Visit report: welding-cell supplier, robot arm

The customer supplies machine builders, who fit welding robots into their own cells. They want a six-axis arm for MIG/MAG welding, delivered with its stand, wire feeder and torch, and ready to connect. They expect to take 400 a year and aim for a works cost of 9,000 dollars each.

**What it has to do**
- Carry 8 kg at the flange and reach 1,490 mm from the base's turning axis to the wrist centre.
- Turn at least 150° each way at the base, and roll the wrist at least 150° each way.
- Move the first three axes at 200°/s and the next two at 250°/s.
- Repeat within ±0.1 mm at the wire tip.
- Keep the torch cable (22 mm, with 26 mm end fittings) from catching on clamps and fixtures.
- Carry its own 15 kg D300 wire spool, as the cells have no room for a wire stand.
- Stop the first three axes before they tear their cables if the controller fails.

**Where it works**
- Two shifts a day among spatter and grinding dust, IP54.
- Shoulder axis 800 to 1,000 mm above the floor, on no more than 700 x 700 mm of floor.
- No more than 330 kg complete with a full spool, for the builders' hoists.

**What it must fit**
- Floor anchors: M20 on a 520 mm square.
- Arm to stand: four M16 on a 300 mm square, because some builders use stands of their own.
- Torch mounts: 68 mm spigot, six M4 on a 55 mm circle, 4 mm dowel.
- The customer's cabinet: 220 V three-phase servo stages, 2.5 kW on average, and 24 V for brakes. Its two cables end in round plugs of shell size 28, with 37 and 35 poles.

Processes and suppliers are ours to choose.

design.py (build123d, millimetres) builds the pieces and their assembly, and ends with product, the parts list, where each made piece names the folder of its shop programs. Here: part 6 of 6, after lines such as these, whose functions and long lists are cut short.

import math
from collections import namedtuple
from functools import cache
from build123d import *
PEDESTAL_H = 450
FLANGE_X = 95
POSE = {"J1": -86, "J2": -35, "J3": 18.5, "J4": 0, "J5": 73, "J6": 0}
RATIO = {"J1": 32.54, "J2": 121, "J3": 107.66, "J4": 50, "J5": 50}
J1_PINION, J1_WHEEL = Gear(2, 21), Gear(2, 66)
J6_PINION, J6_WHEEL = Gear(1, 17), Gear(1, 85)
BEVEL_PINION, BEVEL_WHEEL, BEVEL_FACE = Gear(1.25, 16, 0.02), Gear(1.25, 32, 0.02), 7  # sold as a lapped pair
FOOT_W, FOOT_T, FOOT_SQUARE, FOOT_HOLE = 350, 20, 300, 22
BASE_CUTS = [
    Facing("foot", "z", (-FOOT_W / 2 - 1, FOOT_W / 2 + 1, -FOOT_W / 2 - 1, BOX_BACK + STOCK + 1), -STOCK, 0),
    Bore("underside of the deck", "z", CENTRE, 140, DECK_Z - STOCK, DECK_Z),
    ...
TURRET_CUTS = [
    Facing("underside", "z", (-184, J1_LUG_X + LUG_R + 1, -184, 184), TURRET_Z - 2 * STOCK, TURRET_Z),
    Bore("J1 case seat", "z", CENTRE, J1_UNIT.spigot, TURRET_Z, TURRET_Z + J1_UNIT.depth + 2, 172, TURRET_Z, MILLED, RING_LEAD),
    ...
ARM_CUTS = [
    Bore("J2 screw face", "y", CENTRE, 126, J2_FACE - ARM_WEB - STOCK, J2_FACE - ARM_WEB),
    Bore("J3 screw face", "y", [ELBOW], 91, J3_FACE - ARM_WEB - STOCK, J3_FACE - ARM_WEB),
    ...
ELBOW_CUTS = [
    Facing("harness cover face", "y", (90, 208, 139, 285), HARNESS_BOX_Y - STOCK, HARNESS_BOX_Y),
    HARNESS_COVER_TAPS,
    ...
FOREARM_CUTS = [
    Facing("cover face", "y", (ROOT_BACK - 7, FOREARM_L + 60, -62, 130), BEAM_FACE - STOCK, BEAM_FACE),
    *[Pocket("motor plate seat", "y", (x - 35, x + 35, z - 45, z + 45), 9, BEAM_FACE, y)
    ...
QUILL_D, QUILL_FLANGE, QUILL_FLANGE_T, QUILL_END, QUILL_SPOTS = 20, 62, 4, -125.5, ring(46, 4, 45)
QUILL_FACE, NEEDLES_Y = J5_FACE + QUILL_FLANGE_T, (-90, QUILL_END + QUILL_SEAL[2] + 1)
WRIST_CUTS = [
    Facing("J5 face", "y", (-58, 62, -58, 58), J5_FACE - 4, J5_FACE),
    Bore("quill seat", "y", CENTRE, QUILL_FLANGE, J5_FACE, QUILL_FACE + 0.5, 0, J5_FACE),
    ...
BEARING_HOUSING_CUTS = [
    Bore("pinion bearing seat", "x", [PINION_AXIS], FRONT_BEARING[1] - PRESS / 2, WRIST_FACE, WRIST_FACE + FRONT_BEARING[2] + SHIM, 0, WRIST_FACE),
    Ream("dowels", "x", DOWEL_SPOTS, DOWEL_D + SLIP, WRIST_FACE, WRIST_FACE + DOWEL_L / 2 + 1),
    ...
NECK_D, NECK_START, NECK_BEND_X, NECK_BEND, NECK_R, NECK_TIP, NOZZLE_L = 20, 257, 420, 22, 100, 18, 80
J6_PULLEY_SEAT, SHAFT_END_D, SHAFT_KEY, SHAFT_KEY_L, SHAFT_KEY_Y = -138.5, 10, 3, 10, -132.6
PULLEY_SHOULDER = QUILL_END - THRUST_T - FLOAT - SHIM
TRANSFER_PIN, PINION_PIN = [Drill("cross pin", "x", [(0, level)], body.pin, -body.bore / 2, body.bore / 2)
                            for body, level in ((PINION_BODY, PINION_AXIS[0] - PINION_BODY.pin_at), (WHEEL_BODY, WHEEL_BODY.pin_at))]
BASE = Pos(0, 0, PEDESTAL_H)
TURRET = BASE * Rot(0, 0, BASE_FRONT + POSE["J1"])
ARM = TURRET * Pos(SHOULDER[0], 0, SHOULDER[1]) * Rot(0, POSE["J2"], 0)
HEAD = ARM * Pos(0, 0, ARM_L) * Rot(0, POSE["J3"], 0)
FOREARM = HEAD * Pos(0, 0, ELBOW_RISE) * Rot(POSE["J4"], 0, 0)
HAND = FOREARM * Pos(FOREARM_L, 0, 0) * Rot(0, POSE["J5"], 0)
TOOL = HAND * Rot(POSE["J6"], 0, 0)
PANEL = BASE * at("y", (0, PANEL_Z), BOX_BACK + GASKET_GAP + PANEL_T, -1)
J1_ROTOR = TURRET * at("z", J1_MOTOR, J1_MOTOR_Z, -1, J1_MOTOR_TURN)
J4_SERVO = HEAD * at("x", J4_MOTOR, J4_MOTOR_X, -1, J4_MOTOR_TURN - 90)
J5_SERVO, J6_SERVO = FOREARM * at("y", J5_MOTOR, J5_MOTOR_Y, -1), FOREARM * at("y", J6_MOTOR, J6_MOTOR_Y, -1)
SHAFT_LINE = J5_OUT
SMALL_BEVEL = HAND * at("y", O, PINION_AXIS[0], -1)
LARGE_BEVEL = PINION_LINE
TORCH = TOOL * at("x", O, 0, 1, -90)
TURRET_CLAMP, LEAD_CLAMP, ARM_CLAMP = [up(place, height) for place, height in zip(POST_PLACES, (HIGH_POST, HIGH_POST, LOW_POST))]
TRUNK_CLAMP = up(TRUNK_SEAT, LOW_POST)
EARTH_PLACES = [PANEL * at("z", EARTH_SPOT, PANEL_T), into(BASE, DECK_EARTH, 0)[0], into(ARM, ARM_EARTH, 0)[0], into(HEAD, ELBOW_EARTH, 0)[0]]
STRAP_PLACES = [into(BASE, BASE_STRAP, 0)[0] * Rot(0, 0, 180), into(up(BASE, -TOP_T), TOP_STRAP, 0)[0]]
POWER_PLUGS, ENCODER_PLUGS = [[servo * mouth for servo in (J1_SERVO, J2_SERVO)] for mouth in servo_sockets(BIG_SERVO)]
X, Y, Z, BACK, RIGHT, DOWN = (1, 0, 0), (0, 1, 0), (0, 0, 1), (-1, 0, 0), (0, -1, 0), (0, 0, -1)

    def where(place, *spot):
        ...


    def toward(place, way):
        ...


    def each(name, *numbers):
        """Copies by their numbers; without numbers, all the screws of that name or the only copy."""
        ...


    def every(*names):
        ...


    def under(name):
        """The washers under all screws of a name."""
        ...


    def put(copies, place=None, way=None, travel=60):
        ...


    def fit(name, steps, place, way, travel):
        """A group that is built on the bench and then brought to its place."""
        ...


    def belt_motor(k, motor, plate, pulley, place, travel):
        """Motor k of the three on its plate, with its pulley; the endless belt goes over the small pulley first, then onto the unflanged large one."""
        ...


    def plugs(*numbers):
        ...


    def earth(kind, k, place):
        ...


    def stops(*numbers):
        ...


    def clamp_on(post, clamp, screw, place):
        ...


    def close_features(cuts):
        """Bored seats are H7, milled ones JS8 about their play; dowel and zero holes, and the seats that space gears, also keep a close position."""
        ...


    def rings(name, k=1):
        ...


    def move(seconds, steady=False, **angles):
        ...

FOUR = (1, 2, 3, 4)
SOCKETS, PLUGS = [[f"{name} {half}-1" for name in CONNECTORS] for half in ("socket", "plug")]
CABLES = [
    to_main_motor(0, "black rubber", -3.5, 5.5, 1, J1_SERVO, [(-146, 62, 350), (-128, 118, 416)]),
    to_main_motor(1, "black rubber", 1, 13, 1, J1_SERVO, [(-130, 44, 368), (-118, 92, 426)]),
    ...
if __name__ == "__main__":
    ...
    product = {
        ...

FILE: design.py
        "couples": [
            {"follows": "J1 input", "drive": "J1", "ratio": -RATIO["J1"], "between": ["J1 reducer input sleeve-1", "J1 reducer carrier-1"],
             "unit": True},
            {"follows": "J1 rotor", "drive": "J1 input", "ratio": -J1_WHEEL.teeth / J1_PINION.teeth, "between": ["J1 pinion-1", "J1 centre gear-1"]},
            {"follows": "J2 rotor", "drive": "J2", "ratio": RATIO["J2"], "between": ["J2 reducer input gear-1", "J2 reducer carrier-1"],
             "unit": True},
            {"follows": "J3 rotor", "drive": "J3", "ratio": -RATIO["J3"], "between": ["J3 reducer input gear-1", "J3 reducer carrier-1"],
             "unit": True},
            *[{"follows": f"{joint} input", "drive": joint, "ratio": -RATIO[joint],
               "between": [f"{joint} reducer input shaft-1", f"{joint} reducer output-1"], "unit": True} for joint in ("J4", "J5")],
            {"follows": "J4 rotor", "drive": "J4 input", "between": ["J4 motor pulley-1", "J4 pulley-1"], "belt": "J4 belt-1"},
            {"follows": "J5 rotor", "drive": "J5 input", "between": ["Wrist motor pulley-1", "J5 pulley-1"], "belt": "J5 belt-1"},
            {"follows": "J6 pinion", "drive": "J6", "ratio": -J6_WHEEL.teeth / J6_PINION.teeth, "between": ["J6 pinion shaft-1", "J6 gear-1"]},
            {"follows": "J6 shaft", "drive": "J6 pinion", "ratio": BEVEL_WHEEL.teeth / BEVEL_PINION.teeth,
             "between": ["Bevel pinion-1", "Bevel wheel-1"]},
            {"follows": "J6 rotor", "drive": "J6 shaft", "between": ["Wrist motor pulley-2", "J6 pulley-1"], "belt": "J6 belt-1"},
        ],
        "drives": [
            {"joint": "J1", "by": ["Main motor stator-1", "Main motor rotor-1"], "rated": 490, "peak": 1225, "speed": 240, "brake": True},
            {"joint": "J2", "by": ["Main motor stator-2", "Main motor rotor-2"], "rated": 600, "peak": 1500, "speed": 225, "brake": True},
            {"joint": "J3", "by": ["J3 motor stator-1", "J3 motor rotor-1"], "rated": 245, "peak": 612, "speed": 247, "brake": True},
            {"joint": "J4", "by": ["J4 motor stator-1", "J4 motor rotor-1"], "rated": 76, "peak": 216, "speed": 285, "brake": True},
            {"joint": "J5", "by": ["Wrist motor stator-1", "Wrist motor rotor-1"], "rated": 25, "peak": 56, "speed": 278, "brake": True},
            {"joint": "J6", "by": ["Wrist motor stator-2", "Wrist motor rotor-2"], "rated": 16, "peak": 48, "speed": 743, "brake": True,
             "with": "J5"},
        ],
        "tools": [{"on": "Tool flange-1", "at": where(TOOL, FLANGE_X, 0, 0), "payload_kg": 8}],
        "tolerances": {
            **{name: {"features": close_features(cuts)} for name, cuts in (
                ("Base", BASE_CUTS), ("Turret", TURRET_CUTS), ("Lower arm", ARM_CUTS), ("Elbow housing", ELBOW_CUTS), ("Forearm", FOREARM_CUTS),
                ("Wrist housing", WRIST_CUTS), ("J6 bearing housing", BEARING_HOUSING_CUTS))},
            # the lengths whose scatter the pulley's shim takes up
            "Quill": {"features": [{"at": [QUILL_D / 2 - 1, 0, QUILL_END], "place": 0.05}, {"at": [QUILL_D / 2, 0, QUILL_FACE], "place": 0.05}]},
            "J6 transfer shaft": {"features": [{"at": [SHAFT_END_D / 2 + 0.4, 0, PULLEY_SHOULDER], "place": 0.05},
                                               {"at": [0, *TRANSFER_PIN.spots[0]], "d": TRANSFER_PIN.d, "size": "H12", "position": 0.1}]},
            "J6 pulley": {"features": [{"at": [0, QUILL_D / 2 - 2, PULLEY_SHOULDER], "place": 0.05}]},
        },
        "cables": CABLES,
        "order": [
            put(["Floor plate-1"]), put(["Column-1"], BASE, Z), put(each("Gusset", *FOUR), BASE, Z, 450), put(["Top plate-1"], BASE, Z),
            put(each("Foot dowel", 1, 2), BASE, Z),
            *fit("base and turret", [
                put(every("J1 reducer case", "J1 reducer carrier", "J1 reducer input sleeve")),
                put(every("J1 case O-ring"), BASE, Z, 90), put(every("J1 carrier O-ring"), BASE, DOWN), put(every("J1 centre gear"), BASE, Z),
                put(every("Centre gear screw, thread lock"), BASE, Z),
                put(rings("Centre gear bearing"), BASE, Z),
                *fit("turret with its seal", [put(["Turret-1"]), put(["Cable tube seal-1"], BASE, DOWN, 90)], BASE, Z, 90),
                put(every("J1 case screw"), BASE, DOWN, 100),
                *fit("base casting", [put(["Base-1"]), *stops(1), *earth("Earth", 2, EARTH_PLACES[1])], BASE, DOWN, 120),
                put(every("J1 carrier screw"), BASE, DOWN, 130),
                *fit("cable tube", [put(["J1 cable tube-1"]), put(["Cable tube O-ring-1"], BASE, Z, 200)], BASE, DOWN, 300),
                put(every("Cable tube screw"), BASE, DOWN, 110),
                put(["Hose union-7"], BASE, DOWN, 110), put(["Connector plate gasket-1"], BASE, Y),
                # the loom comes with its plate, and is pulled up the J1 tube before the grommets and clamps go on
                *fit("connector plate", [
                    put(["Connector plate-1"]), put(every("Power socket", "Signal socket", "Battery box", "Grease outlet"), PANEL, DOWN),
                    put(every("Socket screw"), PANEL, DOWN), put(each("Potting sleeve", 1, 2), PANEL, Z), *earth("Earth", 1, EARTH_PLACES[0]),
                    put(["Battery lead grommet-1"], PANEL, Z), put(each("Standoff", *FOUR), PANEL, Z), put(["Battery board-1"], PANEL, Z),
                    put(every("Board screw"), PANEL, Z),
                ], BASE, Y, 60),
                put(every("Connector plate screw"), BASE, Y),
                put(["Tube grommet-2"], BASE, DOWN, 130),
                put(["Loom hanger-1"], BASE, DOWN, 130), put(every("Loom hanger screw, thread lock"), BASE, DOWN, 130),
                put(each("Bundle clamp", 1, 2), BASE, BACK), put(each("Clamp screw", 6, 7), BASE, BACK),
            ], BASE, Z, PEDESTAL_H),
            put(each("Foot bolt", *FOUR), BASE, DOWN, 90),
            *[{"put": each(name, *pair), "path": [[0, 0, 40], [way * 140, 0, 0]]} for name in ("Foot washer", "Foot nut")
              for pair, way in (((1, 2), -1), ((3, 4), 1))],
            *earth("Strap", 1, STRAP_PLACES[0]), *earth("Strap", 2, STRAP_PLACES[1]),
            put(["Tube grommet-1"], BASE, Z), *plugs(1, 2, 3), *clamp_on("Turret post-1", "Cable clamp-4", 4, TURRET_CLAMP),
            *clamp_on("Turret post-2", "Lead clamp-1", 5, LEAD_CLAMP),
            *fit("J1 motor", [put(every("Main motor stator", "Main motor rotor")),
                              *fit("pinion with its seal", [put(["J1 pinion-1"]), put(["Input seal-3"], J1_ROTOR, DOWN, 20)], J1_ROTOR, Z, 60),
                              put(["Pinion washer-1"], J1_ROTOR, Z), put(["Pinion screw, thread lock-1"], J1_ROTOR, Z)], BASE, Z, 330),
            put(every("J1 motor screw"), BASE, Z, 240),
            put(["Input seal-1"], TURRET, Y),
            # the input gears of J2 and J3 are sold with their reducers, but go in and come out on their motors' shafts
            *fit("J2 reducer", [put(every("J2 reducer case", "J2 reducer carrier", "J2 reducer input gear")),
                                put(["J2 case O-ring-1"], TURRET, Y, 80), put(["J2 carrier O-ring-1"], TURRET, RIGHT)], TURRET, RIGHT, 100),
            put(every("J2 case screw"), TURRET, RIGHT), *stops(2, 3),
            put(["Main motor stator-2", "Main motor rotor-2"], TURRET, Y, 100), put(every("J2 motor screw"), TURRET, Y, 240),
            put(["Input gear screw, thread lock-1"], TURRET, RIGHT, 90), put(each("Gauge screw", 3, 4), TURRET, Z),
            *[put([f"Motor power plug-{k}", f"Motor encoder plug-{k}"], POWER_PLUGS[k - 1], Z, 20) for k in (1, 2)],
            put(["Lower arm-1"], ARM, RIGHT), put(under("J2 carrier"), ARM, RIGHT, 120), put(every("J2 carrier screw"), ARM, RIGHT, 120),
            put(each("Cable clamp", 1, 2), ARM, RIGHT), put(each("Clamp screw", 1, 2), ARM, RIGHT), *earth("Earth", 3, EARTH_PLACES[2]),
            put(each("Gauge screw", 1, 2), ARM, Y), {"put": each("Cable tie", *FOUR), "in_place": "tied"},
            *clamp_on("Arm post-1", "Cable clamp-3", 3, ARM_CLAMP), *plugs(5),  # once the trunks are pulled through the arm
            *fit("elbow with its drive", [
                put(["Elbow housing-1"]), put(["Input seal-2"], HEAD, Y), *plugs(4), put(each("Blanking screw, thread lock", *FOUR), HEAD, X, 90),
                put(each("Elbow post", 1, 2), HEAD, BACK, 110),
                *fit("J3 reducer", [put(every("J3 reducer case", "J3 reducer carrier", "J3 reducer input gear")),
                                    put(["J3 case O-ring-1"], HEAD, Y, 90), put(["J3 carrier O-ring-1"], HEAD, RIGHT)], HEAD, RIGHT, 120),
                put(every("J3 case screw"), HEAD, RIGHT), *stops(4, 5),
                put(every("J3 motor stator", "J3 motor rotor"), HEAD, Y, 100), put(every("J3 motor screw"), HEAD, Y, 170),
                put(["Input gear screw, thread lock-2"], HEAD, RIGHT, 120),
            ], HEAD, Y, 60),
            put(under("J3 carrier"), ARM, RIGHT, 80), put(every("J3 carrier screw"), ARM, RIGHT, 80), *plugs(6),
            *fit("forearm with its reducer", [
                put(every("J4 reducer housing", "J4 reducer output", "J4 reducer input shaft")), put(["J4 pulley-1"], HEAD, BACK),
                put(every("J4 pulley screw, thread lock"), HEAD, BACK, 100),
                put(["J4 guard tube-1"], FOREARM, X, 180), put(every("Guard tube screw, thread lock"), FOREARM, X),
                put(["Lead drum-1"], FOREARM, BACK, 20),
                *[put(each("Lead drum screw, thread lock", k), FOREARM, way, 20) for k, way in ((1, DOWN), (2, Z))],
                *fit("forearm with its bush", [put(["Forearm-1"]), put(["Front tube bush-1"], FOREARM, BACK, 70)], FOREARM, X, 60),
                put(every("J4 output screw"), FOREARM, BACK, 180),
            ], HEAD, X, 190),
            put(every("J4 housing screw"), HEAD, BACK, 130),
            *belt_motor(1, ("J4 motor", 1), "J4 motor plate-1", "J4 motor pulley-1", J4_SERVO, 190),
            put(every("J5 reducer housing", "J5 reducer output", "J5 reducer input shaft"), FOREARM, Y),
            put(every("J5 housing screw"), FOREARM, RIGHT),
            put(["J5 pulley-1"], FOREARM, RIGHT), put(every("J5 pulley screw, thread lock"), FOREARM, RIGHT),
            # the J5 belt goes on before the J6 pulley, which lies in front of it
            *belt_motor(2, ("Wrist motor", 1), "Motor plate-1", "Wrist motor pulley-1", J5_SERVO, 160),
            *fit("quill", [
                put(["Quill-1"]), put(["Needle bearing cup-1", "Needle bearing needles-1"], HAND, Y, 30),
                put(["Needle bearing cup-2", "Needle bearing needles-2"], HAND, RIGHT, 30),
                put(["Bevel pinion shim-1"], HAND, Y, 20), put(["Thrust washer-1"], HAND, Y, 20),
                *fit("transfer shaft", [put(["J6 transfer shaft-1"]), put(["Bevel pinion-1"], HAND, Y),
                                        put(["Bevel pinion pin-1"], SMALL_BEVEL, BACK, 40)], HAND, Y, 80),
                put(["Quill seal-1"], HAND, RIGHT, 30),
            ], HAND, Y, 80),
            put(each("Quill screw, thread lock", *FOUR), HAND, Y), put(["Pulley thrust washer-1"], HAND, RIGHT), put(["Pulley shim-1"], HAND, RIGHT),
            put(["Pulley key-1"], SHAFT_LINE, BACK, 6), put(["J6 pulley-1"], HAND, RIGHT),
            put(["Pulley washer-1"], HAND, RIGHT), put(["J6 pulley screw, thread lock-1"], HAND, RIGHT),
            # the wrist's joint faces, and the gap under its retainer, get a film of sealant; then it is greased through its plugs
            *fit("wrist with its gears", [
                put(["Wrist housing-1"]), *plugs(7, 8), put(["J6 rear seal-1"], HAND, X),
                put(each("Wrist dowel", 1, 2), HAND, X),
                put(["Bevel wheel-1"], HAND, RIGHT), put(["Rear bearing shim-1"], HAND, X),
                *fit("pinion shaft", [put(["J6 pinion shaft-1"]), put(rings("Rear bearing"), HAND, BACK, 40)], HAND, X, 60),
                put(["Bevel wheel pin-1"], LARGE_BEVEL, BACK),
                *fit("flange with its bearing", [
                    put(["J6 bearing housing-1"]), put(["Front bearing shim-1"], HAND, BACK), put(rings("Front bearing"), HAND, BACK),
                    put(rings("J6 bearing"), HAND, X),
                    put(["Tool flange-1"], HAND, X), put(["J6 gear-1"], HAND, BACK), put(every("J6 gear screw, thread lock"), HAND, BACK),
                ], HAND, X, 60),
                *fit("retainer", [put(["J6 retainer-1"]), put(["J6 front seal-1"], HAND, X)], HAND, X, 40), put(every("Retainer screw"), HAND, X),
            ], HAND, Y, 60),
            put(every("J5 output screw"), HAND, Y, 140),
            *belt_motor(3, ("Wrist motor", 2), "Motor plate-2", "Wrist motor pulley-2", J6_SERVO, 160),
            put(["Wrist plug block-1"], FOREARM, RIGHT), put(every("Plug block screw"), FOREARM, RIGHT),
            put(["Wrist lead clamp-1"], FOREARM, RIGHT), put(["Clamp screw-8"], FOREARM, RIGHT),
            # the half clamps are laid round the conduit's ends, and come to their seats with it
            put(each("Conduit clamp", 1, 2), HAND, BACK), put(each("Conduit clamp screw, thread lock", *FOUR), HAND, BACK),
            {"put": each("Conduit clamp", 3, 4), "path": [toward(FOREARM, (16, 0, 0)), toward(FOREARM, (0, 140, 0))]},
            put(each("Conduit clamp screw, thread lock", 5, 6, 7, 8), FOREARM, X, 30),
            put(["Forearm cover gasket-1"], FOREARM, RIGHT), put(["Forearm cover-1"], FOREARM, RIGHT),
            put(every("Forearm cover screw"), FOREARM, RIGHT),
            # with J4 at zero the leads are laced into a flat band, greased, coiled in their case and tied; the torch tube then goes in past them
            put(each("Lead case stud, thread lock", 1, 2), HEAD, BACK),
            put(["Lead case-1"], HEAD, BACK), {"put": each("Spiral cable tie", 1, 2), "in_place": "tied"},
            put(["Lead case lid-1"], HEAD, BACK), *[put(each(name, 1, 2), HEAD, BACK) for name in ("Lead case washer", "Lead case lock nut")],
            put(["Torch cable tube-1"], FOREARM, BACK, 290),
            put(["Belt cover gasket-1"], HEAD, BACK),
            put(["Belt cover-1"], HEAD, BACK), put(every("Belt cover screw"), HEAD, BACK),
            put(["Rear tube bush-1"], HEAD, BACK),
            put(under("Tube bush"), HEAD, BACK), put(every("Tube bush screw, thread lock"), HEAD, BACK),
            *fit("junction", [put(["Junction plate-1"]), put(SOCKETS, HEAD, Y, 30)], HEAD, RIGHT, 60), put(every("Junction screw"), HEAD, RIGHT),
            # the trunks are plugged in and clamped with the box open; the cover's notch then slides over their grommet
            put(["Harness cover gasket-1"], HEAD, RIGHT), *earth("Earth", 4, EARTH_PLACES[3]), put(PLUGS, HEAD, RIGHT),
            *clamp_on("Arm post-2", "Cable clamp-5", 9, TRUNK_CLAMP), put(["Harness grommet-1"], HEAD, RIGHT),
            put(["Harness cover-1"], HEAD, RIGHT), put(every("Harness cover screw"), HEAD, RIGHT),
            put(["Cable boot-1"], HEAD, Y),
            put(["Feeder bracket-1"], HEAD, BACK, 160), put(every("Feeder bracket screw, thread lock"), HEAD, Z),
            *fit("feeder", [put(["Feeder body-1"]), put(["Feeder drive-1"], HEAD, Y, 90), put(every("Drive plate screw"), HEAD, Y),
                            put(each("Hose union", 1, 2, 5, 6), HEAD, BACK, 30), put(each("Hose union", 3, 4), HEAD, X, 30)], HEAD, Z, 80),
            put(every("Feeder screw, thread lock"), HEAD, DOWN, 120),
            *fit("torch mount", [put(["Torch mount-1"]), put(each("Torch insert", 1, 2, 3), TOOL, X, 20), put(["Torch dowel-1"], TOOL, BACK, 20),
                                 put(["Torch dowel-2"], TOOL, X, 20)], TOOL, X, 60),
            put(under("Torch mount"), TOOL, X), put(every("Torch mount screw"), TOOL, X),
            put(every("Torch body", "Torch neck nut", "Torch neck", "Torch nozzle"), TOOL, X),
            *[put([copy], TOOL, X) for copy in every("Torch screw")],
            {"put": ["Torch boot-1"], "path": [toward(TORCH, (0, 0, 240)), toward(TORCH * Rot(0, NECK_BEND, 0), (0, 0, 200))]},
            put(["Spool bracket-1"], TURRET, Y), put(every("Spool bracket screw, thread lock"), TURRET, Y), put(["Spool guard-1"], TURRET, Y),
            put(every("Spool spindle", "Spool hub"), TURRET, Y, 160), put(["Spindle nut, thread lock-1"], TURRET, RIGHT, 30),
            put(["Guide bush-1"], TURRET, Z), put(["Guide bush-2"], TURRET, DOWN, 10), put(["Conduit coupling-1"], TURRET, Z),
            put(["Coupling nut-1"], TURRET, DOWN, 20), put(every("Spool", "Wire coil"), TURRET, Y, 140), put(["Hub nut-1"], TURRET, Y),
        ],
        "show": [
            move(1.6, J1=-112, J2=22, J3=8, J4=-28, J5=42, J6=-165),
            move(2, True, J1=-74, J2=26, J3=2, J4=28, J5=46, J6=-45),
            move(1.2, J1=-62, J2=8, J3=22, J4=-20, J5=58, J6=200),
            move(1.4, **POSE),
        ],
        "stands": False,
        "mounted": ["Floor plate-1"],
        # mass, estimated: arm 170 kg, pedestal 95, feeder 9, torch 2, spool with its holder 21
        # IP54 holds for motors, round plugs and gear rooms; the cable ways and the plugs inside them are only shielded by grommets, and drained
        "spec": {"grams": 297000, "volts": 220, "watts": 2500, "ip": 54, "mates": [["Tool flange-1", "PCD 55"], ["Base-1", f"holes {FOOT_SQUARE}"]]},
    }
